**Background**

Regional water and food-control laboratories clean up samples by solid phase extraction before analysis. Today a technician stands at a manifold for half a day and flow differs from tube to tube. A group of these public laboratories will tender for a benchtop automated solid phase extraction instrument that runs a batch overnight, under control of a laboratory PC over USB.

**Goals**

- Process 40 samples unattended. Each passes 30 ml of liquid at 5 ml/min through its own cartridge; the batch ends within 12 hours.
- Keep rinse waste and eluate apart, and wash the sampling probe between samples.
- Deliver up to 30 ml/min. The liquid path up to the cartridge is rated at 6 bar.
- The probe and its line weigh up to 0.3 kg. It travels at 200 mm/s horizontally and 50 mm/s vertically, and stays within 1 mm of its place under a vertical load of 30 N. Its mounting takes 60 N upward.
- A technician can open the instrument for service while it stands upright on its bench.

**Constraints**

- Fits a ventilated enclosure 700 mm wide, 600 mm deep and 650 mm high. At most 45 kg, for two people to lift.
- Takes 3 ml cartridges (9 mm bore, 68 mm long), sample tubes 16 x 125 mm, collection tubes 16 x 100 mm and four 500 ml GL45 bottles.
- Organic solvents drip and splash. The contents of all four bottles, 2 litres, must stay inside the instrument.
- 230 V, 200 W; IEC 61010-1; a stop button in reach from the front.
- 100 instruments a year. Tender price near €20,000, so parts and labour should stay under €7,000.
- The maker is a small instrument builder with its own metal shop. It can pay for no moulds or dies, and its mill cuts from one side at a time.

---

**One channel is enough for a night**

Thirty millilitres at 5 ml/min takes 6 minutes. Three 10 ml fills at 30 ml/min add one minute, and I allow two for moves, washing and air. Forty samples at 9 minutes make 6 hours, half the night allowed. Parallel channels would multiply pumps and valves, and the €7,000 has no room for that. So there is one needle and one pump.

A vacuum manifold is cheaper still, but each cartridge then sets its own flow. I push liquid with a 10 ml syringe instead. Its 14.6 mm bore gives 167 mm², so 3 mm/s delivers 30 ml/min, and 6 bar needs 100 N on the plunger. A NEMA 17 motor of 0.42 N m on a 2 mm lead screw at 30% efficiency holds 2π x 0.3 x 0.42 / 0.002 = 396 N. I rate it at 180 N.

Against a blocked line that is 180 / 167 = 1.08 MPa or 10.8 bar, and more before the motor stalls. The controller must act on the pressure sensor, but that is not enough for a glass syringe. So a relief valve sits in the syringe valve's port, ahead of the sensor. It opens at 6 bar and empties into the bottle tray.

Solvent is drawn through an eight-port selector into a holding coil of 12 ml, more than one stroke, so it does not reach the syringe.

**Where 48 of everything goes**

Sixteen-millimetre tubes fit at 18 mm pitch. A carousel of 48 is 48 x 18 / π = 275 mm across on its tube centres. I would need two, one for samples and one for cartridges over their tubes: 582 mm of width and two more drives. Rectangular racks take 280 mm and win: one of 4 x 12 samples and two extraction modules of 4 x 6 cartridges, each 90 mm wide, at 95 mm pitch. Four bottles stand to their left.

Each cartridge must drain to waste while it is rinsed and into its own tube for elution. Forty-eight valves are out of the question, and a motor on each module costs two more drives. I let the cartridges ride in a sliding carrier, over a trough at the rear or over the tubes in front, 111 mm apart. The needle dips into a hole in the carrier and drags it. Ball plungers hold both stations and let go at about 6 N; the Y drive is rated at 33 N. The needle's guide sits about 20 mm above the tip there, so 6 N bends the tube to roughly 46 MPa.

**An arm through a wall**

A bridge with a rail at each end would be stiffer, but its front rail stands over the racks and in the drips. I choose an arm that reaches forward through a slot in a housing wall. Motors for X and Y, both X rails and the boards stay behind the wall.

At full reach the column (1.6 kg at 0.37 m) and the arm (about 1.5 kg at 0.25 m) load the X rails with about 10 N m. The rails lie 100 mm apart, so each carries 100 N on two size 15 blocks, or 220 N with 30 N down on the needle. That is little for blocks rated at several kilonewtons each. The uprights bring this moment to the base. An 8 mm base plate alone is too limp: its second moment of area is 592 x 8³ / 12 = 25,000 mm⁴ even without windows. Two ribs of 8 x 60 mm add 288,000 mm⁴ at full height and hide inside the low side walls.

The beam is a 10 x 75.5 mm aluminium plate. Bending hardly matters, but the needle hangs 94 mm beside it. With 30 N at the front the twist alone moves the needle about 0.11 mm. I estimate 0.5 mm for the whole chain down to the base.

**Belts across, screws down**

A screw of 4 mm lead would have to turn at 3,000 rpm for 200 mm/s. Belts on 20-tooth pulleys need 3.3 turns a second on X and 5 on Y. X has a NEMA 23 of 1.2 N m on a 9.55 mm pitch radius, 125 N at standstill. Accelerating 4.3 kg at 5 m/s² takes 22 N. Y has 65 N for a column of 1.6 kg. Z needs only 50 mm/s and must not fall without power, so a 4 mm lead screw suits it: the half kilogram it carries cannot turn it against friction and the motor's detent. At 30% efficiency it holds 198 N. All axes run open loop from optical home sensors, with soft bumpers at the ends. Encoders and gearboxes would spend the budget on accuracy that a 6 mm cap mouth does not need.

The needle is 316 tube, 3 mm outside round a 1.1 mm bore, in a hub that floats 6 mm against a spring. Seven working coils of 1.1 mm wire, 7.8 mm across their middle, give 70,000 x 1.1⁴ / (8 x 7.8³ x 7) = 3.9 N/mm. The spring starts at 35 N, seals on the cap's cone with 42 N after 2 mm, and ends at 58 N. Then a cup round it meets the slide's nose and carries the load directly. The spring is 12 mm long there and would be solid at 9.9 mm, which is why the float is no longer.

**Solvent must find the tray**

Under the deck lies a rimmed spill tray that empties into the bottle tray. That one is 47 mm deep at its lowest wall and holds 262 x 307.5 x 47 mm³ less the bottles, 2.7 litres. Both are stainless with welded corners. Carriers and troughs are polypropylene, the wash well PTFE. Fittings outside the housing lie over a tray. Inside, the needle line runs uncut above a trough with its own drain. The three drain hoses also pass through uncut and leave at the rear.

Leads for Y and Z and the needle line follow X in an energy chain of 38 mm radius. The slim arm has no room for a second chain, so a flat cable and the line roll on a shelf there.

**Made without a mould**

At 100 a year, panels and trays are laser-cut and bent, and frame plates are laser-cut or milled. I keep milled shapes to two opposite faces and drill edge holes in jigs. Pocket corners get a cutter's radius. Racks and carriers are plates and milled blocks, since moulds are excluded. Aluminium keeps the lift down: the base plate weighs 3.6 kg with its windows and would be 10.5 kg in steel. Rails, motors, belts, valves, syringe and the 24 V supply are catalogue parts, which also keeps spares simple for a public buyer.

**Putting it together, and opening it again**

Ribs and uprights go on the base, then the backbone, X axis, partition and electrics. The hood slides over the arm's root, and the beam bolts on in front of it. The column and the pump's drive are built on the bench; covers, needle and syringe follow once these are mounted. Trays, deck and front follow, then lines, sides, back and racks. For service the back comes off first. Each side, once its nuts and lip screws are out, slides back 7 mm on two pins and then comes out sideways. The front panel follows forward: three screws hold its foot to the front edge of the base plate, and two hold its lip to the bottle tray. None of these screws is under the base.

**Check against the brief**

- Batch: met by calculation, 48 places and 6 hours.
- Waste apart from eluate, washed probe: met by the two carrier stations and the overflowing well. Between the stations a cartridge passes over other samples' tubes, so air must clear it first; drips and carry-over to be tested.
- Flow: met, 30 ml/min. Pressure: the pump has the force, but the needle holds the cap only to 5.5 bar (see below); valve and joints to be tested at 6 bar, and the relief valve for where it opens.
- Speeds with 0.3 kg: met by the force sums. At 5 m/s² X takes 23 N of its rated 60 N and Y 10 N of 33 N; Z lifts 8 N of 60 N. To be tested for lost steps.
- Position under load: estimated 0.5 mm at 30 N, downward at the front or upward, to be tested. Upward it rests on the spring's 35 N; a spring that started at 11 N would let the needle rise by its whole float.
- 60 N upward: met by calculation. The slide's nose sees 60 x 19 / 135 = 8 MPa and yields at about 240 MPa; the Z screw holds 198 N. At full depth, 149 mm below its guide, the needle buckles near 84 N if the tip can slip. A tube of 2.5 mm would buckle near 40 N; mine is (3⁴ - 1.1⁴) / (2.5⁴ - 1.1⁴) = 2.1 times as stiff.
- Size: met, 627 mm wide over the stop button, 559 high, and 507 deep from the front panel's screws to the mains switch, which leaves 93 mm for hoses and plug.
- Mass: 33.7 kg with glassware, estimated; to be weighed.
- Tubes, cartridges and bottles: met, with 16.4 mm holes for the tubes, 11.2 mm for the cartridges' 11 mm barrels, and room for four 86 mm bottles.
- Spill: met, 2.7 litres.
- Service upright: met for the back, the sides, the front panel and the covers of arm and column; missed for the hood, which has screws under the base. It must be screwed on from the front, to blocks on the base that still hold it and the pump when sides and back are off. Only 0.5 mm lies between the hood and the trays, so room for the screw heads has to be worked out. The deck posts in the hood's way must screw in from above.
- Supply: motors peak at 5 A x 24 V = 120 W. With about 10 W for fan and electronics, and 85% efficiency assumed, the mains gives 130 / 0.85 = 153 W of the 200 W allowed; met by calculation, mains input to be measured. USB: the socket is at the rear; control by the PC to be tested. Stop button: met, 90 mm behind the front edge. IEC 61010-1: to be tested.
- Cost: not costed; parts and labour must be added up against the €7,000 before release. One channel, dragged carriers, open-loop motors and no moulds serve it.

Two more weak spots stay open. The arm yields a little under the needle's push, so I count only on the force at which the spring starts: above about 35 N / 64 mm² = 5.5 bar in a cartridge, the cap's own grip must help the needle hold it down. At 6 bar the cap lifts with 38 N, so the spring must start above that, or the grip be shown to carry the rest. And a lost step stays unseen until the next homing, so the controller must home the axes before each sample.

The model that follows does not have the new fixings of hood and deck posts yet; they must be drawn in before release. They, the relief valve and the needle with its spring must also be tried by then.

design.py (build123d, millimetres) builds the pieces and their assembly, and ends with product, the parts list, where each made piece names the folder of its shop programs. Part 1 of 5:

FILE: design.py
"""Benchtop solid phase extraction robot.

A cantilever X-Y-Z arm carries one needle over a sample rack and two extraction modules, and a syringe pump
pushes solvent and sample through the cartridges. y = 0 is the front wall of the housing, z = 0 the bench.
"""
import math
from functools import cache
from typing import NamedTuple

from build123d import *


RIGHT, LEFT, REAR, FRONT, UP, DOWN = (1, 0, 0), (-1, 0, 0), (0, 1, 0), (0, -1, 0), (0, 0, 1), (0, 0, -1)
CUT = Mode.SUBTRACT
STANDING = (Align.CENTER, Align.CENTER, Align.MIN)
HANGING = (Align.CENTER, Align.CENTER, Align.MAX)


def about(centre, size):
    return centre - size / 2, centre + size / 2


def middle(span):
    return (span[0] + span[1]) / 2


def extent(span):
    return span[1] - span[0]


def row(centre, pitch, count):
    return [centre + (k - (count - 1) / 2) * pitch for k in range(count)]


def frame(origin, x_way, z_way):
    return Plane(origin, x_way, z_way).location


def facing(way, points):
    """Places whose z axis looks along way."""
    return [Plane(point, z_dir=way).location for point in points]


def pointing(way, points):
    """Seats of screws whose shanks point along way."""
    return facing(-Vector(way), points)


class Room(NamedTuple):
    """What a piece takes up in the machine; its lowest corner is the piece's origin."""
    x: tuple
    y: tuple
    z: tuple

    @property
    def at(self):
        return Location((self.x[0], self.y[0], self.z[0]))


class Screws(NamedTuple):
    """Like screws that do one job; grip is what lies between the seat and the thread."""
    name: str
    standard: str
    m: float
    length: float
    grip: float
    seats: list
    frames: list = [Location()]

    @property
    def places(self):
        return [outer * seat for outer in self.frames for seat in self.seats]

    @property
    def nuts(self):
        return [place * Location((0, 0, -self.grip), (180, 0, 0)) for place in self.places]


class Guide(NamedTuple):
    """A miniature profile rail and its block."""
    width: float
    height: float
    pitch: float
    top: float
    gap: float
    block_width: float
    block_length: float
    holes: tuple
    thread_depth: float


class Stepper(NamedTuple):
    side: float
    length: float
    holes: float
    pilot: float
    pilot_height: float
    shaft: float
    shaft_length: float


class Belt(NamedTuple):
    """A toothed belt with its 20-tooth pulleys; back and land are measured from the pitch line."""
    pitch: float
    width: float
    back: float
    land: float
    tooth_height: float
    tooth_root: float
    tooth_tip: float
    flange_d: float
    flange: float

    @property
    def radius(self):
        return PULLEY_TEETH * self.pitch / (2 * math.pi)

    @property
    def pulley_width(self):
        return self.width + 1 + 2 * self.flange


# Standard parts
CAP, BUTTON, SUNK = "ISO4762", "ISO7380", "ISO10642"
PORT = 6.35  # 1/4-28 flat-bottom liquid port
PITCH = {3: 0.5, 4: 0.7, 5: 0.8, 6: 1, 8: 1.25, PORT: 0.907}
TAP_DRILL = {3: 2.5, 4: 3.3, 5: 4.2, 8: 6.8, PORT: 5.5}
CLEARANCE = {3: 3.4, 4: 4.5, 5: 5.5}
CAP_HEAD = {3: 5.5, 4: 7, 5: 8.5}
COUNTERBORE = {3: 6.5, 4: 8, 5: 10}
BUTTON_HEAD = {3: (5.7, 1.65), 4: (7.6, 2.2), 5: (9.5, 2.75)}
SUNK_HEAD = 2.24  # head diameter in thread diameters
HEX_KEY = {CAP: {3: 2.5, 4: 3, 5: 4}, BUTTON: {3: 2, 4: 2.5, 5: 3}, SUNK: {3: 2, 4: 2.5, 5: 3}}
NUT = {3: (5.5, 2.4, 4), 4: (7, 3.2, 5), 6: (10, 5.2, 7)}  # across flats, height, height with a nylon insert
LARGE_WASHER = {3: (9, 3.2, 0.8), 4: (12, 4.3, 1)}  # ISO 7093: outside, bore, thickness
CLINCH = {3: (6.3, 1.5, 4.2), 4: (7.9, 2, 5.4)}  # body, its height, shank
BEARING = {686: (6, 13, 5, 8.2), 688: (8, 16, 5, 10.6), 626: (6, 19, 6, 10.2)}  # bore, outside, width, inner ring
X_GUIDE = Guide(15, 10, 40, 16, 4, 32, 42.1, (20, 25), 4)  # size 15
Y_GUIDE = X_GUIDE._replace(block_length=58.8, holes=(25, 25))  # size 15 with the long block
Z_GUIDE = Guide(12, 8, 25, 13, 3, 27, 34.7, (15, 20), 3.5)  # size 12
RAIL_SINK, RAIL_SEAT = 4.5, 1  # depth of a rail's counterbores and of its shoulder
NEMA17 = Stepper(42.3, 40, 31, 22, 2, 5, 24)
NEMA23 = Stepper(56.4, 56, 47.14, 38.1, 1.6, 8, 21)
NEMA23_FLANGE, SHAFT_FLAT = 5, 0.5
X_BELT = Belt(3, 15, 0.8, 0.38, 1.15, 2.1, 0.9, 23, 1.2)  # HTD 3M
Y_BELT = Belt(2, 9, 0.38, 0.25, 0.7, 1.2, 0.6, 16, 1)  # GT2
PULLEY_TEETH, HUB_D, HUB_LENGTH = 20, 16, 7
SCREW_D, NUT_FLANGE_D, NUT_FLANGE, NUT_BARREL, NUT_LENGTH, NUT_CIRCLE = 8, 22, 3.5, 10.2, 15, 16  # Tr8
SENSOR_LENGTH, SENSOR_WIDTH, SENSOR_HEIGHT, SENSOR_FOOT, SENSOR_SLOT, SENSOR_HOLES = 24.5, 6.3, 10.8, 3.2, 3.1, 19
BUMPER_D, STOP_POST_D, STOP_LENGTH, SHORT_STOP_LENGTH = 10, 8, 18, 13  # a soft sleeve on a steel post
PORT_THREAD, PORT_DEPTH, FITTING_HEAD = 5, 6.6, 7
BARB_THREAD, BARB_LENGTH, HOSE_D, GROMMET_HOLE = 8, 18, 9, 14
RING_PRESS, PIN_PRESS = 0.01, 0.03  # by which a seat is smaller than the bearing, pin or shaft in it
SLIP = 0.03  # play of a slip fit, and room for retaining compound
GROOVE_D, GROOVE_WIDTH = 5, 3.2  # for the tip of an M3 screw
SENSOR_LEAD_HOLE, VALVE_LEAD_HOLE = 13, 11  # pass a three-way and a two-way XH plug
LEAD_IN = 0.5  # chamfer at the mouth of every seat

# Body
HALF_WIDTH, FRONT_Y, BACK_Y, TOP_Z = 300, -360, 140, 450
LOW_WALL_Z, CREASE_Z, LEAN, CORNER_CUT = 155, 50, 14, 22
RIGHT_LIP_X, LEFT_LIP_X, FRONT_LIP_Y, BAY_END_X = 263, CORNER_CUT - HALF_WIDTH, -310, -21
WALL_SLOT_X, WALL_SLOT_Z = (-170, 266), (315, 365)
LAMP_X, LAMP_Z, LAMP_D = -262, 115, 5
PANEL, HOOD_SHEET, TRAY_SHEET, COVER_SHEET = 1.2, 1.5, 1, 1.5
RETURN, LIP = 18, 14  # widths of the hidden flanges
SEAM = 0.3  # between two panels
EDGE_BREAK = 0.3  # brushed on the flat blanks of panels, covers and trays; they are drawn square
BASE = Room((-296, 296), (FRONT_Y + PANEL, 136), (6, 14))  # the front panel is screwed to its front edge
FRONT_REBATE = 2  # under that edge, round the bend of the front panel
SKIRT_Z = BASE.z[0] - PANEL
SKIRT_PIN_D, SKIRT_PIN_LENGTH, SIDE_SLIDE = 4, 10, 7  # a side panel slides forward onto two pins under the base
SKIRT_PINS = facing(DOWN, [(side * (HALF_WIDTH - 10), y, BASE.z[1]) for side in (1, -1) for y in (-310, -100)])
BODY = Room(about(0, 2 * HALF_WIDTH), (FRONT_Y, BACK_Y), (SKIRT_Z, TOP_Z))
FEET = [(x, y, BASE.z[0]) for x in (-245, 245) for y in (-285, 105)]
BASE_WINDOWS = [((-10, 110), (-302, -34)), ((130, 228), (-302, -34)), ((130, 268), (-262, -34)),
                ((-270, -30), (-128, -15)), ((-270, -30), (-243, -152)), ((-220, -30), (-302, -267))]  # a bar is left under each row of bottles
FOOT_D, FOOT_SEAT = 30, 2.8
DECK = Room((-20.5, 260.5), (-348, -3.5), (75, 80))
DECK_GAP = 6  # spills run off under the deck
POSTS = [(0, -315), (240, -315), (0, -20), (240, -20), (120, -180)]
POST_D, POST_THREAD, POST_LENGTH = 12, 10, DECK.z[0] - DECK_GAP - TRAY_SHEET - BASE.z[1]
BOTTLE_TRAY = Room((LEFT_LIP_X, BAY_END_X + 7), (FRONT_LIP_Y, -0.5), (BASE.z[1], LOW_WALL_Z))
TRAY_RIGHT_Z, TRAY_REAR_Z, TRAY_STEP_X, TRAY_CORNER = 62, 110, -24.5, 2.5  # its low right end reaches under the spill tray
TRAY_CORNERS = [(x, y, BASE.z[1]) for x in row(middle(BOTTLE_TRAY.x), extent(BOTTLE_TRAY.x) - TRAY_CORNER, 2)
                for y in row(middle(BOTTLE_TRAY.y), extent(BOTTLE_TRAY.y) - TRAY_CORNER, 2)]
SPILL_TRAY = Room((TRAY_STEP_X + 1, RIGHT_LIP_X), (DECK.y[0] - 3, -0.5), (BASE.z[1] + POST_LENGTH, LOW_WALL_Z - 0.5))
SPILL_RIM_Z, DRIP_Y, DRIP_LIP = DECK.z[1] - 0.5, -302, 10  # behind DRIP_Y the left rim turns down into the bottle tray
SPILL_CORNERS = [(x, y, SPILL_TRAY.z[0]) for x in row(middle(SPILL_TRAY.x), extent(SPILL_TRAY.x) - TRAY_CORNER, 2)
                 for y in row(middle(SPILL_TRAY.y), extent(SPILL_TRAY.y) - TRAY_CORNER, 2) if x > 0 or y < DRIP_Y]
BOTTLE_FENCE = Room((-270, -30), (-78, -64), (BASE.z[1] + TRAY_SHEET, 50))
LIP_SCREW_Z, SIDE_FLANGE_Z = 147, (215, 446)
HOOD_STUD_X, HOOD_STUD_Z, STUD_LENGTH = 289, (285, 430), 8
BOTTLES = [(x, y, BASE.z[1] + TRAY_SHEET) for x in (-220, -122) for y in (-255, -140)]
BOTTLE_D, BOTTLE_HEIGHT, BOTTLE_NECK = 86, 160, 45  # GL45 neck


def lean_y(z):
    """Where the leaning front lies at a height."""
    return FRONT_Y + (z - CREASE_Z) * math.tan(math.radians(LEAN))


UP_THE_LEAN = Vector(0, math.sin(math.radians(LEAN)), math.cos(math.radians(LEAN)))
INTO_THE_LEAN = Vector(0, math.cos(math.radians(LEAN)), -math.sin(math.radians(LEAN)))
LAMP_AT = frame((LAMP_X, lean_y(LAMP_Z), LAMP_Z), RIGHT, -INTO_THE_LEAN)

# X axis
X_RANGE = (-42, 270)  # the right bumper keeps the needle over the deck and the column inside the case
GUTTER_X, GUTTER_Y, GUTTER_Z = 255, 8, 146  # the partition's top flange
UPRIGHT_X = (-200, 275)
UPRIGHT = Room(about(UPRIGHT_X[0], 10), (77, 134), (BASE.z[1], 367))
UPRIGHT_STEP_Z, CABLE_WINDOW_Y, CABLE_WINDOW_Z, CABLE_WINDOW_D = 212, 117, 142, 22
RIB_X = (-283, 284)  # inside the low walls, the ribs carry the arm's moment from the uprights to the deck
RIB, RIB_TOE = Room(about(RIB_X[1], 8), (-320, 128), (BASE.z[1], 74)), 16  # it tapers from the housing's wall to its toe
RIB_SPACER = Room((RIB_X[0] + extent(RIB.x) / 2, UPRIGHT.x[0]), (RIB.y[1] - 40, RIB.y[1]), about(44, 20))  # over the drain hoses
RIB_SIDE_Y, RIB_SPACER_HOLE = row(middle(RIB_SPACER.y), 26, 2), 6.5
BACKBONE = Room((-208, 283), (71, 85), (222, UPRIGHT.z[1]))
X_RAIL_LENGTH, X_RAIL_X, X_RAIL_Z, X_BLOCK_SPAN = 470, 41.5, (235, 335), 46
X_SEAT_Y = BACKBONE.y[0] + RAIL_SEAT
CARRIAGE_X = -100.5
X_CARRIAGE = Room(about(CARRIAGE_X, 90), (X_SEAT_Y - X_GUIDE.top - 8, X_SEAT_Y - X_GUIDE.top), (204, 362))
X_MOTOR_X, X_BELT_Y, X_BELT_Z, X_BELT_SPAN = -164, 56, 185, 442.5
X_IDLER_X = X_MOTOR_X + X_BELT_SPAN
X_MOTOR_PLATE = Room((-206, -133), (BACKBONE.y[0], UPRIGHT.y[0]), about(X_BELT_Z, 62))
IDLER_PLATE = Room(about(X_IDLER_X, 30), X_MOTOR_PLATE.y, about(X_BELT_Z, 50))
DRIVE_PLATE_Z, TENSION_TRAVEL = row(X_BELT_Z, 34, 2), 4
X_PULLEY_Y = X_BELT_Y + X_BELT.pulley_width / 2
SLEEVE_COLLAR_D, SLEEVE_COLLAR, SLEEVE_SEAT = 16, IDLER_PLATE.y[0] - X_PULLEY_Y, X_BELT.pulley_width + 0.1
SLEEVE_SHOULDER, SLEEVE_BORE = 7.8, 3.1
X_LAND_Z = X_BELT_Z + X_BELT.radius - X_BELT.land
JAW_GROOVES, JAW_LAND = 12, 0.8  # a jaw ends on a land, between two teeth of its belt
X_JAW = Room(about(-86, JAW_GROOVES * X_BELT.pitch + JAW_LAND), (28, 65), (X_LAND_Z - 7, X_LAND_Z))
BELT_BRACKET = Room(about(middle(X_JAW.x), 40), (8, X_JAW.y[1]), (X_LAND_Z, X_CARRIAGE.z[0] + 14))
BRACKET_WEB = 6
CHAIN_TROUGH = Room((-206, GUTTER_X), (2, 45), (GUTTER_Z, 165))
CHAIN_ROOM = Room((-196, 245), (10, 42), (156, CHAIN_TROUGH.z[1]))  # inside the trough
CHAIN_TROUGH_TRAVEL = 2.5  # its right screw slides in a slot as the plastic warms and cools
CHAIN_Y, CHAIN_RADIUS, CHAIN_SIZE, CHAIN_END_LENGTH, CHAIN_WALL = 21, 38, (20, 10), 24, 2  # energy chain: width, height
CHAIN_ENDS = [Location((x, CHAIN_Y, CHAIN_ROOM.z[0] + lift)) for x, lift in ((54, 0), (middle(X_JAW.x), 2 * CHAIN_RADIUS))]
CHAIN_POST = Room(about(middle(X_JAW.x), 20), about(CHAIN_Y, 16), (X_CARRIAGE.z[0], CHAIN_ENDS[1].position.Z))
X_RAILS = [frame((X_RAIL_X, X_SEAT_Y, z), RIGHT, FRONT) for z in X_RAIL_Z]
X_BLOCKS = [frame((x, X_SEAT_Y, z), RIGHT, FRONT) for z in X_RAIL_Z for x in row(CARRIAGE_X, X_BLOCK_SPAN, 2)]
X_MOTOR = frame((X_MOTOR_X, X_MOTOR_PLATE.y[1], X_BELT_Z), RIGHT, FRONT)
X_PULLEY = frame((X_MOTOR_X, X_PULLEY_Y, X_BELT_Z), RIGHT, FRONT)
X_IDLER = frame((X_IDLER_X, X_PULLEY_Y, X_BELT_Z), RIGHT, FRONT)
BACKBONE_DOWELS = facing(FRONT, [(x, BACKBONE.y[1] + 8, 297) for x in UPRIGHT_X])

# Y axis
Y_RANGE = (-260, 3)  # the wash well, at 0, lies short of the bumper
ARM = Room((-113, -60), (-347, -3), (326, 406))
ARM_SLOT_Y, ARM_SLOT_Z = -320, (364, 388)
ARM_LIP = 13
BEAM = Room((ARM.x[0] + COVER_SHEET, ARM.x[0] + COVER_SHEET + 10), (ARM.y[0] + 2, ARM.y[1] - 2), (ARM.z[0] + COVER_SHEET, ARM.z[1] - 2 * COVER_SHEET))
ROOT = Room(about(CARRIAGE_X, 10), (-45, X_CARRIAGE.y[0]), (248, 358))
ROOT_HEEL_Y, TONGUE_Z = 5, 328
ROOT_DOWELS = facing(FRONT, [(CARRIAGE_X, X_CARRIAGE.y[0] + 6, z) for z in (297, 339)])
Y_RAIL_LENGTH, Y_RAIL_Y, Y_RAIL_Z, Y_BLOCK_Y = 330, -171, middle(ARM_SLOT_Z), -41
Y_SEAT_X = BEAM.x[1] - RAIL_SEAT
MOUNT_SIDE, MOUNT_THICKNESS, MOUNT_SCREW_SPAN = 43, 6, 18  # the same mount for Y, Z and the pump
Y_MOTOR_X, Y_MOTOR_Y, Y_BELT_Z, Y_BELT_SPAN = ROOT.x[1] + MOUNT_SIDE / 2, 25, 347.5, 360
Y_IDLER_Y = Y_MOTOR_Y - Y_BELT_SPAN
Y_PULLEY_Z = Y_BELT_Z - Y_BELT.pulley_width / 2
Y_LAND_X = Y_MOTOR_X - Y_BELT.radius + Y_BELT.land
Y_CARRIAGE = Room((Y_SEAT_X + Y_GUIDE.top, Y_LAND_X), about(Y_BLOCK_Y, 34), (332, 392))
NECK = Room((Y_LAND_X, -55), Y_CARRIAGE.y, (367, 382))
Y_JAW = Room((Y_LAND_X, Y_LAND_X + 5), about(Y_BLOCK_Y, JAW_GROOVES * Y_BELT.pitch + JAW_LAND), (Y_CARRIAGE.z[0], 354))
IDLER_BLOCK = Room((BEAM.x[1], -66), (BEAM.y[0], -328.5), (334.5, Y_PULLEY_Z - 0.5))
IDLER_SEAT_D, IDLER_SEAT, IDLER_SEAT_BORE = 12, 2, 3.2  # spreads the idler's load over the block's slot
BLOCK_LEDGE = Room((Y_CARRIAGE.x[0] - 2, Y_CARRIAGE.x[0]), Y_CARRIAGE.y, about(Y_RAIL_Z - Y_GUIDE.block_width / 2 - 2, 4))
ARM_LID = Room((ARM.x[0], BEAM.x[0]), (ARM.y[0] + COVER_SHEET + SEAM, ARM.y[1]), (BEAM.z[0] + SEAM, ARM.z[1] - ARM_LIP - SEAM))
CABLE_X, CABLE_Z, CABLE_EYE, CABLE_THROAT = -65, 359, 8, 3.5  # where cable and line pass the wall slot
CABLE_GUIDE, GUIDE_LEG_X, GUIDE_ARM_Z = Room((ROOT.x[1], -58.5), (3, 11), (339, 365)), -84.5, 353.5
CABLE_SHELF, CABLE_SLOT = Room((BEAM.x[1], -62.5), (-340, -27), (394, 404)), ((-84, -69), (-307, -32))
Y_RAIL = frame((Y_SEAT_X, Y_RAIL_Y, Y_RAIL_Z), REAR, RIGHT)
Y_BLOCK = frame((Y_SEAT_X, Y_BLOCK_Y, Y_RAIL_Z), REAR, RIGHT)
Y_MOUNT = frame((Y_MOTOR_X, Y_MOTOR_Y, TONGUE_Z), REAR, UP)
Y_MOTOR = frame((Y_MOTOR_X, Y_MOTOR_Y, TONGUE_Z), RIGHT, UP)
Y_PULLEY = Location((Y_MOTOR_X, Y_MOTOR_Y, Y_PULLEY_Z))
Y_IDLER = Location((Y_MOTOR_X, Y_IDLER_Y, Y_PULLEY_Z))

# Z axis
Z_RANGE = (-150, 2)  # home, at 0, lies short of the bumper
COLUMN = Room((-44, 8), (-71, -18), (275, 559))
NEEDLE_X, NEEDLE_Y = -12, -79
COLUMN_SLOT_X, COLUMN_SLOT_Z = about(NEEDLE_X, 14), (305, 490)
SADDLE, SADDLE_WALL = Room((NECK.x[1], NECK.x[1] + 60), (NECK.y[0], NECK.y[0] + 50), about(Y_RAIL_Z, 60)), 10
SADDLE_WINDOW_Z, SADDLE_WINDOW_D = 388, 16  # passes the column's plug
COLUMN_PLAY = 0.8  # the bent and coated cover bears only where it is screwed, on the plate's left edge
Z_PLATE = Room((COLUMN.x[0] + COVER_SHEET, COLUMN.x[1] - COVER_SHEET - COLUMN_PLAY), (COLUMN.y[1] - 8, COLUMN.y[1]),
               (281, COLUMN.z[1] - COVER_SHEET))
Z_SCREW_X, Z_SCREW_Y, Z_MOTOR_Z, Z_SCREW_LENGTH, Z_LEAD = middle(COLUMN.x), Z_PLATE.y[0] - MOUNT_SIDE / 2, 517, 240, 4
Z_RAIL_LENGTH, Z_RAIL_Z, Z_BLOCK_Z = 200, 387, 462
Z_SEAT_Y = Z_PLATE.y[0] + RAIL_SEAT
Z_SLIDE = Room((-36, 4), (-60, Z_SEAT_Y - Z_GUIDE.top), about(Z_BLOCK_Z, 36))
NOSE = Room(about(NEEDLE_X, 10), (NEEDLE_Y - 8.5, Z_SLIDE.y[0]), about(Z_BLOCK_Z, 9))
COLUMN_FOOT = Room((Z_PLATE.x[0] + COLUMN_PLAY, Z_PLATE.x[1]), (-66, Z_PLATE.y[1]), (273, Z_PLATE.z[0]))
TOE_WIDTH, TOE_Y = 12, NEEDLE_Y - 7
NEEDLE_D, NEEDLE_BORE, NEEDLE_LENGTH = 3, 1.1, 195
TIP_D, TIP_ANGLE = 1.5, 30  # the tip's cone and the cap's seat, a side: too steep to stick
TIP_LENGTH = (NEEDLE_D - TIP_D) / 2 / math.tan(math.radians(TIP_ANGLE))
FLOAT, SEAL_PRESS = 6, 2  # the needle's travel against its spring (35 to 58 N), and what sealing takes of it (42 N)
SPRING_WIRE, SPRING_D, SPRING_COILS, SPRING_FREE, SPRING_FITTED = 1.1, 8.9, 7, 27, 18
CUP_D, CUP_BORE, CUP_FLOOR = 12, 9.5, 1.5
CLIP_GROOVE_D, CLIP_GROOVE, CLIP_D, CLIP, CLIP_MOUTH = 5, 0.75, 11, 0.7, 4.11  # DIN 6799 5
HUB_HEAD_D, HUB_HEAD, HUB_SHANK_D, HUB_SHANK, HUB_PLAY = 10, 9, 6, 31, 0.05
HUB_BORE, HUB_CLIP_Z = NEEDLE_D + 0.05, -extent(NOSE.z) - SPRING_FITTED - CUP_FLOOR - CLIP
HUB_FLAT, HUB_FLAT_Z = 2.4, (-14.5, -2.5)  # slides past the thumb screw, which keeps the hub from turning
GUIDE_D, GUIDE_PLAY, GUIDE_RIM_D, GUIDE_RIM, GUIDE_BORE = 6, 0.1, 8, 1.5, NEEDLE_D + 0.2
NEEDLE_TIP_Z = NOSE.z[1] + HUB_HEAD - PORT_DEPTH - NEEDLE_LENGTH
Z_RAIL = frame((Z_SCREW_X, Z_SEAT_Y, Z_RAIL_Z), UP, FRONT)
Z_BLOCK = frame((Z_SCREW_X, Z_SEAT_Y, Z_BLOCK_Z), UP, FRONT)
Z_MOUNT = frame((Z_SCREW_X, Z_SCREW_Y, Z_MOTOR_Z), LEFT, DOWN)
Z_MOTOR = frame(Z_MOUNT.position, REAR, DOWN)
LEAD_CHANNEL = Room(about(Z_SCREW_X, 11), (Z_PLATE.y[0], Z_PLATE.y[0] + 5), (499, COLUMN.z[1] + 5))  # behind the motor's outlet
COLUMN_SOCKET, SOCKET_SIZE, SOCKET_EAR = frame((-33, Z_PLATE.y[0], 503.5), RIGHT, FRONT), (14, 8, 7), (7, 2)
COLUMN_DOWEL_D, COLUMN_DOWEL_LENGTH = 3, 12  # two in each joint of the saddle set the needle plumb
COLUMN_DOWEL_FIT, DOWEL_SLOT_LENGTH, DOWEL_SLOT_DEPTH = COLUMN_DOWEL_D + 0.02, 4.5, 7  # one stands in a hole, the other in a slot
NECK_DOWELS = facing(RIGHT, [(NECK.x[1], y, middle(NECK.z)) for y in row(Y_BLOCK_Y, 26, 2)])
PLATE_DOWELS = facing(FRONT, [(x, Z_PLATE.y[1], Y_RAIL_Z) for x in row(Z_SCREW_X, 34, 2)])
HUB = Location((NEEDLE_X, NEEDLE_Y, NOSE.z[1]))
SPRING_SEAT = HUB * Pos(0, 0, -extent(NOSE.z) - SPRING_FITTED)
Z_NUT = Location((Z_SCREW_X, Z_SCREW_Y, Z_SLIDE.z[1]))
Z_BEARING = Location((Z_SCREW_X, Z_SCREW_Y, COLUMN_FOOT.z[1] - BEARING[688][2]))
THUMB_SCREW_LENGTH = 6
THUMB_SCREW = frame((NEEDLE_X, NOSE.y[0], Z_BLOCK_Z), RIGHT, FRONT)

# Syringe pump and valves
STROKE = (-35, 25)
PLUNGER_RANGE = (STROKE[0] - 2, STROKE[1] + 1)  # from bumper to bumper
PUMP_X, SYRINGE_Y = -248, -28
VALVE = Room(about(PUMP_X, 28), (-44, 0), (333, 361))
VALVE_PORT_Z, VALVE_LEAD_Z, PLUNGER_GAP = 345, 355, 0.5
BARREL_D, BARREL_BORE, BARREL_LENGTH, BARREL_HEAD = 18, 14.6, 85, 11  # 10 ml in a stroke of 60
PUMP_SLOT_X, PUMP_SLOT_Z = about(PUMP_X, 12), (161, 239)
PUMP_PLATE = Room(about(PUMP_X, 60), (HOOD_SHEET, HOOD_SHEET + 8), (94, 368))
PUMP_Y, PUMP_MOTOR_Z, PUMP_LEAD = PUMP_PLATE.y[1] + MOUNT_SIDE / 2, 96, 2
BEARING_BLOCK = Room(PUMP_PLATE.x, (PUMP_PLATE.y[1], 51), (137, 153))
TOP_BLOCK = BEARING_BLOCK._replace(z=(315, 327))
SLED = Room(PUMP_PLATE.x, (16.5, BEARING_BLOCK.y[1]), (201, 259))
FORK_WIDTH, FORK_HEIGHT, FORK_Y, FORK_ROOT = 10, 8, SYRINGE_Y - 8, 6.5
SHAFT_X, SHAFT_D, SHAFT_LENGTH, BUSH_D, BUSH_LENGTH = row(PUMP_X, 38, 2), 8, 190, 15, 24
PUMP_SCREW_LENGTH, PUMP_JOURNAL, PUMP_STUB = 150, 19.5, 12.5
COUPLING_D, COUPLING_LENGTH, COUPLING_Z = 19, 25, 108
PUMP_MOUNT = frame((PUMP_X, PUMP_Y, PUMP_MOTOR_Z), LEFT, UP)
PUMP_MOTOR = frame((PUMP_X, PUMP_Y, PUMP_MOTOR_Z), REAR, UP)
PUMP_SCREW = frame((PUMP_X, PUMP_Y, BEARING_BLOCK.z[1]), REAR, UP)
PUMP_NUT = Location((PUMP_X, PUMP_Y, SLED.z[1]))
PUMP_BEARINGS = [PUMP_SCREW * Pos(0, 0, -k * BEARING[626][2]) for k in (1, 2)]
SELECTOR_X, GAUGE_X, VALVES_Z = -183, -255, 403
SELECTOR_D, GAUGE_D, HEAD_LENGTH, HEAD_PORT, SELECTOR_PORTS = 40, 22, 25.5, 16, 8
SELECTOR_STUDS, GAUGE_STUDS, UNIT_FLANGE, SELECTOR_DRIVE, GAUGE_BODY = 54, 34, 3, 60, 25
LINE_D, COIL_LINE_D = 1.6, 3.2  # PTFE lines of 1 mm bore; the coil's tube has 2
LINE_HOLE_X, LINE_HOLE_Z, LINE_HOLE = -192, 174, 5  # the needle line goes into the housing just over the chain trough
LINE_GROMMET = frame((LINE_HOLE_X, 0, LINE_HOLE_Z), RIGHT, FRONT)
SELECTOR = frame((SELECTOR_X, HOOD_SHEET, VALVES_Z), RIGHT, FRONT)
GAUGE = frame((GAUGE_X, HOOD_SHEET, VALVES_Z), RIGHT, FRONT)
SELECTOR_MOUTHS = [Rot(0, 0, (k + 0.5) * 360 / SELECTOR_PORTS) * frame((SELECTOR_D / 2, 0, HEAD_PORT), UP, RIGHT)
                   for k in range(SELECTOR_PORTS)] + [Location((0, 0, HEAD_LENGTH))]
GAUGE_MOUTHS = [frame((side * GAUGE_D / 2, 0, HEAD_PORT), UP, (side, 0, 0)) for side in (-1, 1)]
VALVE_MOUTHS = [frame((x, SYRINGE_Y, VALVE_PORT_Z), UP, way) for x, way in zip(VALVE.x, (LEFT, RIGHT))]
SYRINGE_MOUTH = frame((PUMP_X, SYRINGE_Y, VALVE.z[0]), RIGHT, DOWN)
HUB_MOUTH = Location((NEEDLE_X, NEEDLE_Y, NOSE.z[1] + HUB_HEAD))
RELIEF, RELIEF_HEIGHT, RELIEF_PORT = VALVE_MOUTHS[0], (-24, 10), 8  # screwed into the syringe valve; its x axis points up
RELIEF_MOUTHS = [frame((RELIEF_HEIGHT[1], 0, RELIEF_PORT), UP, RIGHT), frame((RELIEF_HEIGHT[0], 0, RELIEF_PORT), UP, LEFT)]  # to the sensor, to the tray
FITTINGS = [*[SELECTOR * mouth for mouth in SELECTOR_MOUTHS[:-1]], GAUGE * GAUGE_MOUTHS[0], RELIEF * RELIEF_MOUTHS[0], VALVE_MOUTHS[1], HUB_MOUTH,
            RELIEF * RELIEF_MOUTHS[1]]
COIL_FITTINGS = [GAUGE * GAUGE_MOUTHS[1], SELECTOR * SELECTOR_MOUTHS[-1]]
COIL_X, COIL_Z, COIL_D, COIL_LENGTH, COIL_RIM = -190, 277, 70, 48, 3  # on the wall over the bottle tray
COIL_STUD = frame((COIL_X, HOOD_SHEET, COIL_Z), RIGHT, FRONT)

# Racks, measured from the middle of a module's front edge on the deck
MODULE_X, MODULE_Y = row(120, 95, 3), -335
MODULE_WIDTH, MODULE_DEPTH, MODULE_HEIGHT, END_PLATE = 90, 235, 180, 4
MODULES = [Location((x, MODULE_Y, DECK.z[1])) for x in MODULE_X]
SAMPLE_MODULE, EXTRACTORS = MODULES[0], MODULES[1:]
MODULE_INSIDE = (END_PLATE, MODULE_DEPTH - END_PLATE)
SHELF, SHELF_SCREW_SPAN, RACK_BASE_Z, SAMPLE_FLOOR_Z, SAMPLE_SHELF_Z = 6, 36, 7, 41, (70, 138)
HAND_SLOT_WIDTH, HAND_SLOT_Z = 70, (154, 173)
WINDOW_WIDTH, WINDOW_Z = 74, (41, 107)
KNOB_D, KNOB_LENGTH, KNOB_Z = 7, 18, 29
ROD_D, ROD_X, ROD_Z = 6, row(0, 78, 2), 171
ROD_THREAD = 7  # in the rods and the knobs
DETENT_WIDTH, DETENT_D = 1.1, 5.3  # a groove in each rod at both stations; the carrier leaves one at 6 N
TUBE_PITCH, TUBE_D, TUBE_HOLE, SAMPLE_TUBE, COLLECTION_TUBE = 18, 16, 16.4, 125, 100
COLUMNS = row(0, TUBE_PITCH, 4)
SAMPLE_ROWS = row(MODULE_DEPTH / 2, TUBE_PITCH, 12)
CARRIER_LENGTH, CARRIER_HEIGHT, CARRIER_BUFFER, BUFFER_D = 114, 18, 1, 6
CARRIER_Y = MODULE_INSIDE[1] - CARRIER_BUFFER - CARRIER_LENGTH / 2
CARRIER_TRAVEL = extent(MODULE_INSIDE) - CARRIER_LENGTH - 2 * CARRIER_BUFFER
CARRIER_ROWS = row(0, TUBE_PITCH, 6)
COLLECTION_Y = CARRIER_Y - CARRIER_TRAVEL
CARTRIDGE_D, CARTRIDGE_BORE, CARTRIDGE_LENGTH, SEAL_CAP_D = 11, 9, 68, 12  # 3 ml cartridge with a Luer outlet
CAP_GRIP, CAP_TOP, CAP_MOUTH, CAP_BORE = 0.08, 3, 6, 1.2  # the cap grips the cartridge; the needle only presses on its cone
CAP_SEAT = CAP_TOP - (CAP_MOUTH - TIP_D) / 2 / math.tan(math.radians(TIP_ANGLE))
DRAG_Y, DRAG_HOLE, DRAG_MOUTH, DRAG_DEPTH = CARRIER_ROWS[0] + TUBE_PITCH / 2, 4, 8, 7
ROD_HOLE, ROD_HOLE_DROP = 6.5, 0.2  # the carrier hangs on its rods
BALL_D, BALL_STROKE, BALL_GAP, BALL_PLUNGER_LENGTH = 1.5, 0.4, 0.1, 7  # the gap lies between the plunger's nose and the rod
BALL_OUT = round(BALL_GAP + (BALL_D - math.sqrt(BALL_D ** 2 - DETENT_WIDTH ** 2)) / 2, 2)  # as it sits in a groove
TROUGH = Room(about(0, 88), (MODULE_INSIDE[1] - CARRIER_LENGTH, MODULE_INSIDE[1]), (70, 105))
TROUGH_WALL, TROUGH_BACK, TROUGH_FLOOR_Z, TROUGH_DRAIN_Z, SUMP = 4, 8, 76, 78, (24, 14, 2.5)
MODULE_BASE = Room(about(0, MODULE_WIDTH), MODULE_INSIDE, (0, 10))
DRAWER_WIDTH, DRAWER_PULL, DRAWER_CORNER, RACK_FLOOR = WINDOW_WIDTH - 2 * SEAM, 120, 4.5, 2
DRAWER_FRONT = Room(about(0, DRAWER_WIDTH), (0, END_PLATE), (0.5, WINDOW_Z[0]))
COLLECTION_RACK = Room(DRAWER_FRONT.x, (END_PLATE, COLLECTION_Y + 55), (3, 40))
PIN_D, PIN_LENGTH = 5, 14
SAMPLE_PINS, EXTRACTOR_PINS = ((0, 36), (20, 198)), ((-25, 130), (25, 215))  # off centre, so that a rack fits one way round only
DECK_PINS = [module * Pos(x, y, -extent(DECK.z)) for module, pins in zip(MODULES, (SAMPLE_PINS, EXTRACTOR_PINS, EXTRACTOR_PINS)) for x, y in pins]
CARRIERS = [module * Pos(0, CARRIER_Y, MODULE_HEIGHT) for module in EXTRACTORS]
BUFFER_SEATS = [frame((0, side * CARRIER_LENGTH / 2, -CARRIER_HEIGHT / 2), RIGHT, (0, side, 0)) for side in (-1, 1)]
BALL_PLUNGERS = [Location((x, 0, ROD_Z - MODULE_HEIGHT - ROD_D / 2 - BALL_GAP)) for x in ROD_X]
CARTRIDGES = [carrier * Pos(x, y, 0) for carrier in CARRIERS for x in COLUMNS for y in CARRIER_ROWS]
SAMPLE_TUBES = [SAMPLE_MODULE * Pos(x, y, SAMPLE_FLOOR_Z + SHELF / 2) for x in COLUMNS for y in SAMPLE_ROWS]
COLLECTION_TUBES = [module * Pos(x, COLLECTION_Y + y, COLLECTION_RACK.z[0] + RACK_FLOOR)
                    for module in EXTRACTORS for x in COLUMNS for y in CARRIER_ROWS]

# Wash well and drains
WELL = Room((-22, 16), about(NEEDLE_Y, 20), (190, 250))
WELL_BASIN, WASH_TUBE_D, WASH_TUBE_LENGTH, WELL_DRAIN_X = 10, 8, 120, 6
WASH_SEAL_CORD, WASH_SEAL_SEAT, WASH_RIM_D = 1.5, (10.4, 3.2), 12.5  # the O-ring is squeezed by a fifth, under the tube's rim
SEAL_LEAD, SEAL_LEAD_ANGLE = 1.2, 20  # ISO 3601-2 lead-in, wider at its mouth than the free ring
WASH_TUBE = Location((NEEDLE_X, NEEDLE_Y, WELL.z[1] - WELL_BASIN))
WELL_STAND = Room((-20, WELL.x[1]), (WELL.y[1], WELL.y[1] + 10), (DECK.z[1], 220))
HOSE_X, HOSE_Z = [WELL_DRAIN_X, *MODULE_X[1:]], 125  # where the hoses go into the housing
DRAIN_X, DRAIN_Y, DRAIN_Z = row(-246, 22, 3), row(47, 15, 3), 26  # their lanes to the back
SPOUT = frame((-60, CHAIN_TROUGH.y[0], CHAIN_ROOM.z[0] - 1), RIGHT, FRONT)  # empties the chain trough into the bottle tray
WELL_OUTLET = frame((WELL_DRAIN_X, NEEDLE_Y, WELL.z[0]), RIGHT, DOWN)
TROUGH_OUTLET = frame((0, TROUGH.y[1], TROUGH_DRAIN_Z), RIGHT, REAR)
BARBS = [WELL_OUTLET, *[module * TROUGH_OUTLET for module in EXTRACTORS], SPOUT]
HOOD_GROMMETS = facing(FRONT, [(x, 0, HOSE_Z) for x in HOSE_X])
DRAIN_GROMMETS = facing(REAR, [(x, BACK_Y, DRAIN_Z) for x in DRAIN_X])

# Electrics
PARTITION = Room(BACKBONE.x, (UPRIGHT.y[0] - PANEL, UPRIGHT.y[0]), (16, GUTTER_Z))
SUPPLY_X, SUPPLY_Z = -70.5, 77.5
SUPPLY_PLATE = Room(about(SUPPLY_X, 246), (PARTITION.y[1], PARTITION.y[1] + COVER_SHEET), about(SUPPLY_Z, 72))
SUPPLY = frame((SUPPLY_X, SUPPLY_PLATE.y[1], SUPPLY_Z), RIGHT, REAR)
SUPPLY_SIZE, SUPPLY_HOLES, SUPPLY_TERMINALS = (215, 115, 30), (150, 50), row(-11.75, 9.5, 9)
BOARD_SIZE, BOARD_RADIUS, BOARD_HOLES, BOARD_HOLE, STANDOFF = (150, 100, 1.6), 3, (140, 90), 3.2, 8
BOARD = frame((190, PARTITION.y[0] + STANDOFF, 78), LEFT, REAR)
PLUGS = {"supply": (66, -2), "stop": (68, -22), "x power": (66, 22), "y": (-50, 43), "z": (-25, 43), "pump": (0, 43),
         "x signal": (22, 43), "selector": (39, 43), "valve": (54, 43), "x home": (-54, -43), "gauge": (-39, -43),
         "usb": (-22, -43), "fan": (27, -43), "lamp": (40, -43)}  # on the board
STEP_MODULE_AT = [(PLUGS[name][0] - 3.75, 19.5) for name in ("y", "z", "pump")]  # on the board
STEP_MODULE_SIZE, STEP_MODULE_LIFT, HEAT_SINK = (20.3, 15.2, 1.6), 2.5, (9, 8)
DRIVER, DRIVER_SIZE, DRIVER_HOLES = frame((60, BACKBONE.y[1], 285), RIGHT, REAR), (118, 75, 34), 112
INLET, INLET_CUT, INLET_HOLES = frame((70, BACK_Y, 62), LEFT, REAR), (27.5, 47.5), 40  # IEC C14
FAN, FAN_SIDE, FAN_DEPTH, FAN_HOLES = frame((219, BACK_Y - PANEL, 85), RIGHT, FRONT), 60, 25, 50  # blows in, onto the driver modules
USB, USB_CUT, USB_HOLES = frame((215, BACK_Y - PANEL, 175), RIGHT, FRONT), (13, 12), 28  # USB B
VENT_X, VENT_Z, VENT_WIDTH, VENT_LENGTH = row(-90, 10, 18), row(80, 48, 2), 4, 40
STOP_BUTTON, STOP_HOLE, STOP_DEPTH = frame((-HALF_WIDTH, -270, 115), REAR, LEFT), 16.2, 18  # at the front of the left wall
EARTH_STUDS = [*facing(REAR, [(x, PARTITION.y[0], 28) for x in row(70, 25, 3)]), *facing(FRONT, [
    (245, PARTITION.y[1], 28), (105, BACK_Y, 28), *[(side * (HALF_WIDTH - 10), BACK_Y - PANEL, 24) for side in (1, -1)], (-150, FRONT_LIP_Y, LIP_SCREW_Z)]),
    *facing(REAR, [(245, 0, 40)])]  # four on the partition; back, right, left, front, hood
BASE_EARTH, LUG_D, LUG = Location((225, 45, BASE.z[1])), 8, 1.6
EARTH_LUGS = [stud * Pos(0, 0, PANEL) for stud in EARTH_STUDS[:-1]] + [EARTH_STUDS[-1] * Pos(0, 0, HOOD_SHEET), BASE_EARTH]
BOARD_CORNERS = [(x, y) for x in row(0, BOARD_HOLES[0], 2) for y in row(0, BOARD_HOLES[1], 2)]
STANDOFFS = [BOARD * Pos(x, y, -STANDOFF) for x, y in BOARD_CORNERS]

# Home sensors, their flags, and the bumpers at the ends of X, Y, Z and the plunger
X_SENSOR_Z, Y_SENSOR_Y, Y_SENSOR_Z, Z_SENSOR_X, PUMP_SENSOR_Y = middle(X_RAIL_Z), -50, 343, 0, 46.5
X_FLAG_X, X_LEAD_HOLE = X_CARRIAGE.x[0] + 9, (-180, 262)
FLAG_SHEET, FLAG_FOOT, FLAG_HOLE, SIDE_FLAG, END_FLAG = 1, 11, 7, (16, 8.5), (8, 24)  # width, height of the blade
Y_BUMPER_Z, Z_BUMPER_X, PUMP_BUMPER_X = 336, -34.5, PUMP_X + 24
SENSORS = [frame((X_FLAG_X + X_RANGE[0], BACKBONE.y[0], X_SENSOR_Z), UP, FRONT),
           frame((BEAM.x[1], Y_SENSOR_Y, Y_SENSOR_Z), UP, RIGHT),
           frame((Z_SENSOR_X, Z_SCREW_Y, Z_MOTOR_Z - MOUNT_THICKNESS), REAR, DOWN),
           frame((PUMP_X, PUMP_SENSOR_Y, TOP_BLOCK.z[0]), RIGHT, DOWN)]
SIDE_FLAGS = [frame((X_FLAG_X, X_CARRIAGE.y[1], X_SENSOR_Z), UP, REAR), frame((Y_CARRIAGE.x[0], Y_SENSOR_Y, Y_SENSOR_Z), UP, LEFT)]
END_FLAGS = [frame((Z_SENSOR_X, Z_SCREW_Y, Z_SLIDE.z[1]), FRONT, UP), frame((PUMP_X, PUMP_SENSOR_Y, SLED.z[1]), RIGHT, UP)]


def beyond(span, travel):
    """Where the two bumpers stand that a slide meets at the ends of its travel."""
    return span[0] + travel[0] - BUMPER_D / 2, span[1] + travel[1] + BUMPER_D / 2


BUMPERS = (facing(FRONT, [(x, BACKBONE.y[0], X_SENSOR_Z) for x in beyond(X_CARRIAGE.x, X_RANGE)])
           + facing(RIGHT, [(x, y, Y_BUMPER_Z) for x, y in zip((BEAM.x[1], ROOT.x[1]), beyond(Y_CARRIAGE.y, Y_RANGE))])
           + facing(FRONT, [(Z_BUMPER_X, Z_PLATE.y[0], z) for z in beyond(Z_SLIDE.z, Z_RANGE)]))
PUMP_BUMPERS = facing(REAR, [(PUMP_BUMPER_X, PUMP_PLATE.y[1], z) for z in beyond(SLED.z, PLUNGER_RANGE)])


# Screws. Those on the axes and the pump are set with threadlocker
def grid(along, across, z):
    """Four seats on a rectangle."""
    return [Location((x, y, z)) for x in row(0, along, 2) for y in row(0, across, 2)]


def rail_holes(guide, length):
    return row(0, guide.pitch, int((length - 12) // guide.pitch) + 1)


def rail_screws(name, guide, rail_length, length, rails):
    seat = guide.height - RAIL_SINK
    return Screws(name, CAP, 3, length, seat, [Location((x, 0, seat)) for x in rail_holes(guide, rail_length)], rails)


def block_screws(name, guide, length, grip, blocks):
    return Screws(name, CAP, 3, length, grip, grid(*guide.holes, guide.top + grip), blocks)


def mount_seats(mount, wall):
    """The two screws that go through a wall into the edge of a motor mount."""
    return [mount * seat for seat in pointing(FRONT, [(x, MOUNT_SIDE / 2 + wall, MOUNT_THICKNESS / 2) for x in row(0, MOUNT_SCREW_SPAN, 2)])]


def end_seats(points):
    """Screws through both end plates of a rack module, at (x, z)."""
    return pointing(REAR, [(x, 0, z) for x, z in points]) + pointing(FRONT, [(x, MODULE_DEPTH, z) for x, z in points])


NUT_SQUARE = NUT_CIRCLE / math.sqrt(2)
SHELF_X = row(0, SHELF_SCREW_SPAN, 2)
FOOT_SCREWS = Screws("Foot screw", BUTTON, 4, 10, FOOT_SEAT, pointing(UP, [(x, y, z - FOOT_SEAT) for x, y, z in FEET]))
UPRIGHT_SCREWS = Screws("Upright screw", BUTTON, 5, 20, 8, pointing(UP, [(x, y, BASE.z[0]) for x in UPRIGHT_X for y in (87, 115)]))
RIB_SCREWS = Screws("Rib screw", SUNK, 4, 16, extent(BASE.z), pointing(UP, [(x, y, BASE.z[0]) for x in RIB_X for y in row(-90, 95, 5)]))
RIB_SIDE_SCREWS = Screws("Rib side screw", CAP, 5, 16, extent(RIB.x), pointing(LEFT, [(RIB.x[1], y, middle(RIB_SPACER.z)) for y in RIB_SIDE_Y]))
RIB_SPACER_SCREWS = Screws("Rib spacer screw", CAP, 5, 90, extent(RIB.x) + extent(RIB_SPACER.x), pointing(RIGHT, [
    (RIB_SPACER.x[0] - extent(RIB.x), y, middle(RIB_SPACER.z)) for y in RIB_SIDE_Y]))
POST_SCREWS = Screws("Post screw", BUTTON, 4, 16, 8, pointing(UP, [(x, y, BASE.z[0]) for x, y in POSTS]))
DECK_SCREWS = Screws("Deck screw", SUNK, 4, 20, DECK.z[1] - SPILL_TRAY.z[0], pointing(DOWN, [(x, y, DECK.z[1]) for x, y in POSTS]))
SKIRT_SCREWS = Screws("Skirt screw", BUTTON, 3, 10, PANEL, pointing(REAR, [(x, FRONT_Y, BASE.z[1] - 3) for x in row(0, 170, 3)]))
HOOD_SCREWS = Screws("Hood screw", BUTTON, 4, 12, 8 + HOOD_SHEET, pointing(UP, [(x, 11, BASE.z[0]) for x in row(0, 400, 2) + [0]]))
BACK_SCREWS = Screws("Back screw", BUTTON, 4, 6, 2 * PANEL, pointing(FRONT, [
    (side * (HALF_WIDTH - 10), BACK_Y, z) for side in (1, -1) for z in row(220, 180, 3)]))
RIDGE_SCREWS = Screws("Ridge screw", BUTTON, 4, 6, PANEL + HOOD_SHEET, pointing(FRONT, [(x, BACK_Y, TOP_Z - 10.5) for x in row(0, 200, 2)]))
LIP_SCREWS = Screws("Lip screw", BUTTON, 3, 5, TRAY_SHEET + PANEL,
                    pointing(RIGHT, [(RIGHT_LIP_X - TRAY_SHEET, y, LIP_SCREW_Z) for y in (-280, -40)])
                    + pointing(LEFT, [(LEFT_LIP_X + TRAY_SHEET, y, LIP_SCREW_Z) for y in (-280, -40)])
                    + pointing(FRONT, [(x, FRONT_LIP_Y + TRAY_SHEET, LIP_SCREW_Z) for x in (-240, -60)]))
HOOD_STUDS = facing(REAR, [(side * HOOD_STUD_X, 0, z) for side in (1, -1) for z in HOOD_STUD_Z])
UNIT_STUDS = facing(REAR, [(x, 0, VALVES_Z) for x in row(SELECTOR_X, SELECTOR_STUDS, 2) + row(GAUGE_X, GAUGE_STUDS, 2)]) + [COIL_STUD]
STUD_NUTS = [stud * Pos(0, 0, HOOD_SHEET + grip) for studs, grip in ((HOOD_STUDS, PANEL), (UNIT_STUDS, UNIT_FLANGE)) for stud in studs]
BACKBONE_SCREWS = Screws("Backbone screw", CAP, 5, 20, 8.5, pointing(REAR, [(x, BACKBONE.y[1] - 8.5, z) for x in UPRIGHT_X for z in (260, 311, 357)]))
X_RAIL_SCREWS = rail_screws("X rail screw", X_GUIDE, X_RAIL_LENGTH, 12, X_RAILS)
X_BLOCK_SCREWS = block_screws("X block screw", X_GUIDE, 8, 4.5, X_BLOCKS)

DRIVE_PLATE_SCREWS = Screws("Drive plate screw", CAP, 4, 16, 6, pointing(REAR, [(x, X_MOTOR_PLATE.y[0], z) for x in UPRIGHT_X for z in DRIVE_PLATE_Z]))
X_MOTOR_SCREWS = Screws("X motor screw", CAP, 4, 10, NEMA23_FLANGE, [
    seat * Rot(180, 0, 0) for seat in grid(NEMA23.holes, NEMA23.holes, -NEMA23_FLANGE)], [X_MOTOR])
X_IDLER_SCREWS = Screws("X idler screw", CAP, 3, 30, SLEEVE_COLLAR + SLEEVE_SEAT + LARGE_WASHER[3][2], [
    Location((0, 0, SLEEVE_SEAT + LARGE_WASHER[3][2]))], [X_IDLER])
BRACKET_SCREWS = Screws("Bracket screw", CAP, 4, 12, BRACKET_WEB, pointing(REAR, [
    (x, X_CARRIAGE.y[0] - BRACKET_WEB, X_CARRIAGE.z[0] + 7) for x in row(middle(X_JAW.x), 30, 2)]))
CHAIN_SCREWS = Screws("Chain screw", SUNK, 3, 8, CHAIN_WALL, [Location((x, 0, CHAIN_WALL)) for x in row(0, 10, 2)], CHAIN_ENDS)
CHAIN_TROUGH_SCREWS = Screws("Chain trough screw", BUTTON, 4, 12, PANEL, pointing(UP, [
    (middle(wall), CHAIN_Y, GUTTER_Z - PANEL) for wall in zip(CHAIN_TROUGH.x, CHAIN_ROOM.x)]))
X_JAW_SCREWS = Screws("X jaw screw", CAP, 3, 16, X_CARRIAGE.z[0] - X_LAND_Z, pointing(DOWN, [
    (x, 34, X_CARRIAGE.z[0]) for x in row(middle(X_JAW.x), 14, 3)]))
ROOT_SCREWS = Screws("Root screw", SUNK, 5, 20, 8, pointing(FRONT, [(CARRIAGE_X, X_CARRIAGE.y[1], z) for z in (256, 316, 351)]))
Y_MOUNT_SCREWS = Screws("Y mount screw", SUNK, 3, 16, 10, mount_seats(Y_MOUNT, extent(ROOT.x)))
MOUNT_SCREWS = Screws("Mount screw", SUNK, 3, 16, 8, mount_seats(Z_MOUNT, extent(Z_PLATE.y)) + mount_seats(PUMP_MOUNT, extent(PUMP_PLATE.y)))
MOTOR_SCREWS = Screws("Motor screw", CAP, 3, 10, MOUNT_THICKNESS, grid(NEMA17.holes, NEMA17.holes, MOUNT_THICKNESS), [Y_MOUNT, Z_MOUNT, PUMP_MOUNT])
BEAM_SCREWS = Screws("Beam screw", SUNK, 5, 16, ROOT.x[0] - BEAM.x[0], pointing(RIGHT, [
    (BEAM.x[0], y, z) for y, z in ((-37, 336), (-37, 350), (-13, 348))]))
Y_RAIL_SCREWS = rail_screws("Y rail screw", Y_GUIDE, Y_RAIL_LENGTH, 12, [Y_RAIL])
Y_BLOCK_SCREWS = block_screws("Y block screw", Y_GUIDE, 10, extent(Y_CARRIAGE.x), [Y_BLOCK])
Y_JAW_SCREWS = Screws("Y jaw screw", CAP, 3, 10, 5, pointing(LEFT, [(Y_JAW.x[1], y, 337) for y in row(Y_BLOCK_Y, 16, 2)]))
IDLER_BLOCK_SCREWS = Screws("Idler block screw", SUNK, 3, 16, 10, pointing(RIGHT, [
    (BEAM.x[0], y, middle(IDLER_BLOCK.z)) for y in row(middle(IDLER_BLOCK.y), 8, 2)]))
Y_IDLER_SCREWS = Screws("Y idler screw", CAP, 3, 25, Y_BELT.pulley_width + 1 + extent(IDLER_BLOCK.z) + LARGE_WASHER[3][2], [
    Location((0, 0, Y_BELT.pulley_width + 0.5))], [Y_IDLER])
ARM_COVER_SCREWS = Screws("Arm cover screw", BUTTON, 3, 8, COVER_SHEET, pointing(UP, [(middle(BEAM.x), y, ARM.z[0]) for y in row(-190, 115, 3)]))
ARM_LIP_SCREWS = Screws("Arm lip screw", BUTTON, 3, 8, COVER_SHEET, pointing(RIGHT, [(ARM.x[0], y, 398) for y in row(-130, 200, 2)]))
CABLE_SHELF_SCREWS = Screws("Cable shelf screw", BUTTON, 3, 6, TRAY_SHEET, pointing(LEFT, [
    (BEAM.x[1] + TRAY_SHEET, y, 400) for y in row(middle(CABLE_SHELF.y), 135, 3)]))
CABLE_GUIDE_SCREWS = Screws("Cable guide screw", SUNK, 3, 16, extent(ROOT.x), pointing(RIGHT, [
    (ROOT.x[0], middle(CABLE_GUIDE.y), z) for z in (343, 352)]))
ARM_LID_SCREWS = Screws("Arm lid screw", BUTTON, 3, 8, COVER_SHEET, pointing(RIGHT, [(ARM.x[0], y, z) for y in (-290, -90) for z in (340, 388.5)]))
NECK_SCREWS = Screws("Neck screw", SUNK, 4, 20, SADDLE_WALL, pointing(LEFT, [
    (SADDLE.x[0] + SADDLE_WALL, y, middle(NECK.z)) for y in row(Y_BLOCK_Y, 11, 2)]))
SADDLE_SCREWS = Screws("Saddle screw", CAP, 4, 12, 3.5, pointing(REAR, [
    (x, Z_PLATE.y[1] - 3.5, z) for x in row(Z_SCREW_X, 34, 2) for z in row(Y_RAIL_Z, 40, 2)]))
Z_RAIL_SCREWS = rail_screws("Z rail screw", Z_GUIDE, Z_RAIL_LENGTH, 8, [Z_RAIL])
Z_BLOCK_SCREWS = block_screws("Z block screw", Z_GUIDE, 25, extent(Z_SLIDE.y), [Z_BLOCK])
Z_NUT_SCREWS = Screws("Z nut screw", CAP, 3, 40, extent(Z_SLIDE.z), [
    seat * Rot(180, 0, 0) for seat in grid(NUT_SQUARE, NUT_SQUARE, -extent(Z_SLIDE.z))], [Z_NUT])
COLUMN_FOOT_SCREWS = Screws("Column foot screw", SUNK, 4, 16, 8, pointing(UP, [(x, middle(Z_PLATE.y), COLUMN_FOOT.z[0]) for x in row(Z_SCREW_X, 19, 2)]))
COLUMN_COVER_SCREWS = Screws("Column cover screw", BUTTON, 3, 6, COVER_SHEET, pointing(RIGHT, [
    (COLUMN.x[0], middle(Z_PLATE.y), z) for z in (305, 430, 470, 540)]))
SOCKET_SCREWS = Screws("Socket screw", BUTTON, 3, 8, SOCKET_EAR[1], [Location((0, -SOCKET_EAR[0], SOCKET_EAR[1]))], [COLUMN_SOCKET])
SENSOR_SCREWS = Screws("Sensor screw", BUTTON, 3, 8, SENSOR_FOOT, [Location((x, 0, SENSOR_FOOT)) for x in row(0, SENSOR_HOLES, 2)], SENSORS)
SIDE_FLAG_SCREWS = Screws("Side flag screw", BUTTON, 3, 6, FLAG_SHEET, [Location((FLAG_HOLE, y, FLAG_SHEET)) for y in row(0, 8, 2)], SIDE_FLAGS)
END_FLAG_SCREWS = Screws("End flag screw", BUTTON, 3, 6, FLAG_SHEET, [Location((FLAG_HOLE, 0, FLAG_SHEET))], END_FLAGS)
STOP_SCREWS = Screws("Stop screw", CAP, 4, 25, STOP_LENGTH, [Location((0, 0, STOP_LENGTH))], BUMPERS)
PUMP_STOP_SCREWS = Screws("Pump stop screw", CAP, 4, 20, SHORT_STOP_LENGTH, [Location((0, 0, SHORT_STOP_LENGTH))], PUMP_BUMPERS)
PUMP_BLOCK_SCREWS = Screws("Pump block screw", SUNK, 4, 16, 8, pointing(REAR, [
    (x, PUMP_PLATE.y[0], middle(room.z)) for room in (BEARING_BLOCK, TOP_BLOCK) for x in row(PUMP_X, 34, 2)]))
RETAINER_SCREWS = Screws("Retainer screw", BUTTON, 4, 8, LARGE_WASHER[4][2], pointing(DOWN, [
    (PUMP_X, y, BEARING_BLOCK.z[1] + LARGE_WASHER[4][2]) for y in row(PUMP_Y, 27, 2)]))
PUMP_NUT_SCREWS = Screws("Pump nut screw", CAP, 3, 10, NUT_FLANGE, grid(NUT_SQUARE, NUT_SQUARE, NUT_FLANGE), [PUMP_NUT])
PUMP_SCREWS = Screws("Pump wall screw", BUTTON, 4, 8, HOOD_SHEET, pointing(REAR, [(x, 0, z) for x in row(PUMP_X, 48, 2) for z in (153, 305)]))
VALVE_SCREWS = Screws("Valve screw", CAP, 3, 50, extent(VALVE.y) + HOOD_SHEET, pointing(REAR, [
    (x, VALVE.y[0], z) for x in row(PUMP_X, 18, 2) for z in (337.5, VALVE_LEAD_Z)]))
RACK_BASE_SCREWS = Screws("Rack base screw", SUNK, 3, 10, END_PLATE, end_seats([(x, RACK_BASE_Z) for x in SHELF_X]), [SAMPLE_MODULE])
MODULE_BASE_SCREWS = Screws("Module base screw", SUNK, 3, 10, END_PLATE, end_seats([
    (x, middle(MODULE_BASE.z)) for x in row(0, (MODULE_WIDTH + WINDOW_WIDTH) / 2, 2)]), EXTRACTORS)
SHELF_SCREWS = Screws("Shelf screw", SUNK, 3, 10, END_PLATE, end_seats([(x, z) for x in SHELF_X for z in (SAMPLE_FLOOR_Z, *SAMPLE_SHELF_Z)]), [SAMPLE_MODULE])
ROD_SCREWS = Screws("Rod screw", SUNK, 3, 10, END_PLATE, end_seats([(x, ROD_Z) for x in ROD_X]), EXTRACTORS)
KNOB_SCREWS = Screws("Knob screw", SUNK, 3, 10, END_PLATE, pointing(FRONT, [(0, END_PLATE, KNOB_Z)]), EXTRACTORS)
TROUGH_SCREWS = Screws("Trough screw", BUTTON, 4, 12, END_PLATE, pointing(FRONT, [(x, MODULE_DEPTH, 98) for x in row(0, 54, 2)]), EXTRACTORS)
COLLECTION_SCREWS = Screws("Collection rack screw", SUNK, 3, 10, END_PLATE, pointing(REAR, [
    (x, 0, 12) for x in row(0, 2 * TUBE_PITCH, 2)]), EXTRACTORS)
WELL_SCREWS = Screws("Well screw", BUTTON, 4, 20, extent(WELL_STAND.y), pointing(FRONT, [(-3, WELL_STAND.y[1], z) for z in (198, 212)]))
STAND_SCREWS = Screws("Stand screw", SUNK, 5, 16, extent(DECK.z), pointing(UP, [
    (x, middle(WELL_STAND.y), DECK.z[0]) for x in row(middle(WELL_STAND.x), 20, 2)]))
PARTITION_SCREWS = Screws("Partition screw", BUTTON, 4, 10, PANEL, pointing(REAR, [(x, PARTITION.y[0], z) for x in UPRIGHT_X for z in (45, 120)]))
SUPPLY_SCREWS = Screws("Supply screw", BUTTON, 4, 5, COVER_SHEET, [seat * Rot(180, 0, 0) for seat in grid(*SUPPLY_HOLES, -COVER_SHEET)], [SUPPLY])
SUPPLY_PLATE_SCREWS = Screws("Supply plate screw", BUTTON, 4, 6, COVER_SHEET + PANEL, grid(231, SUPPLY_HOLES[1], 0), [SUPPLY])
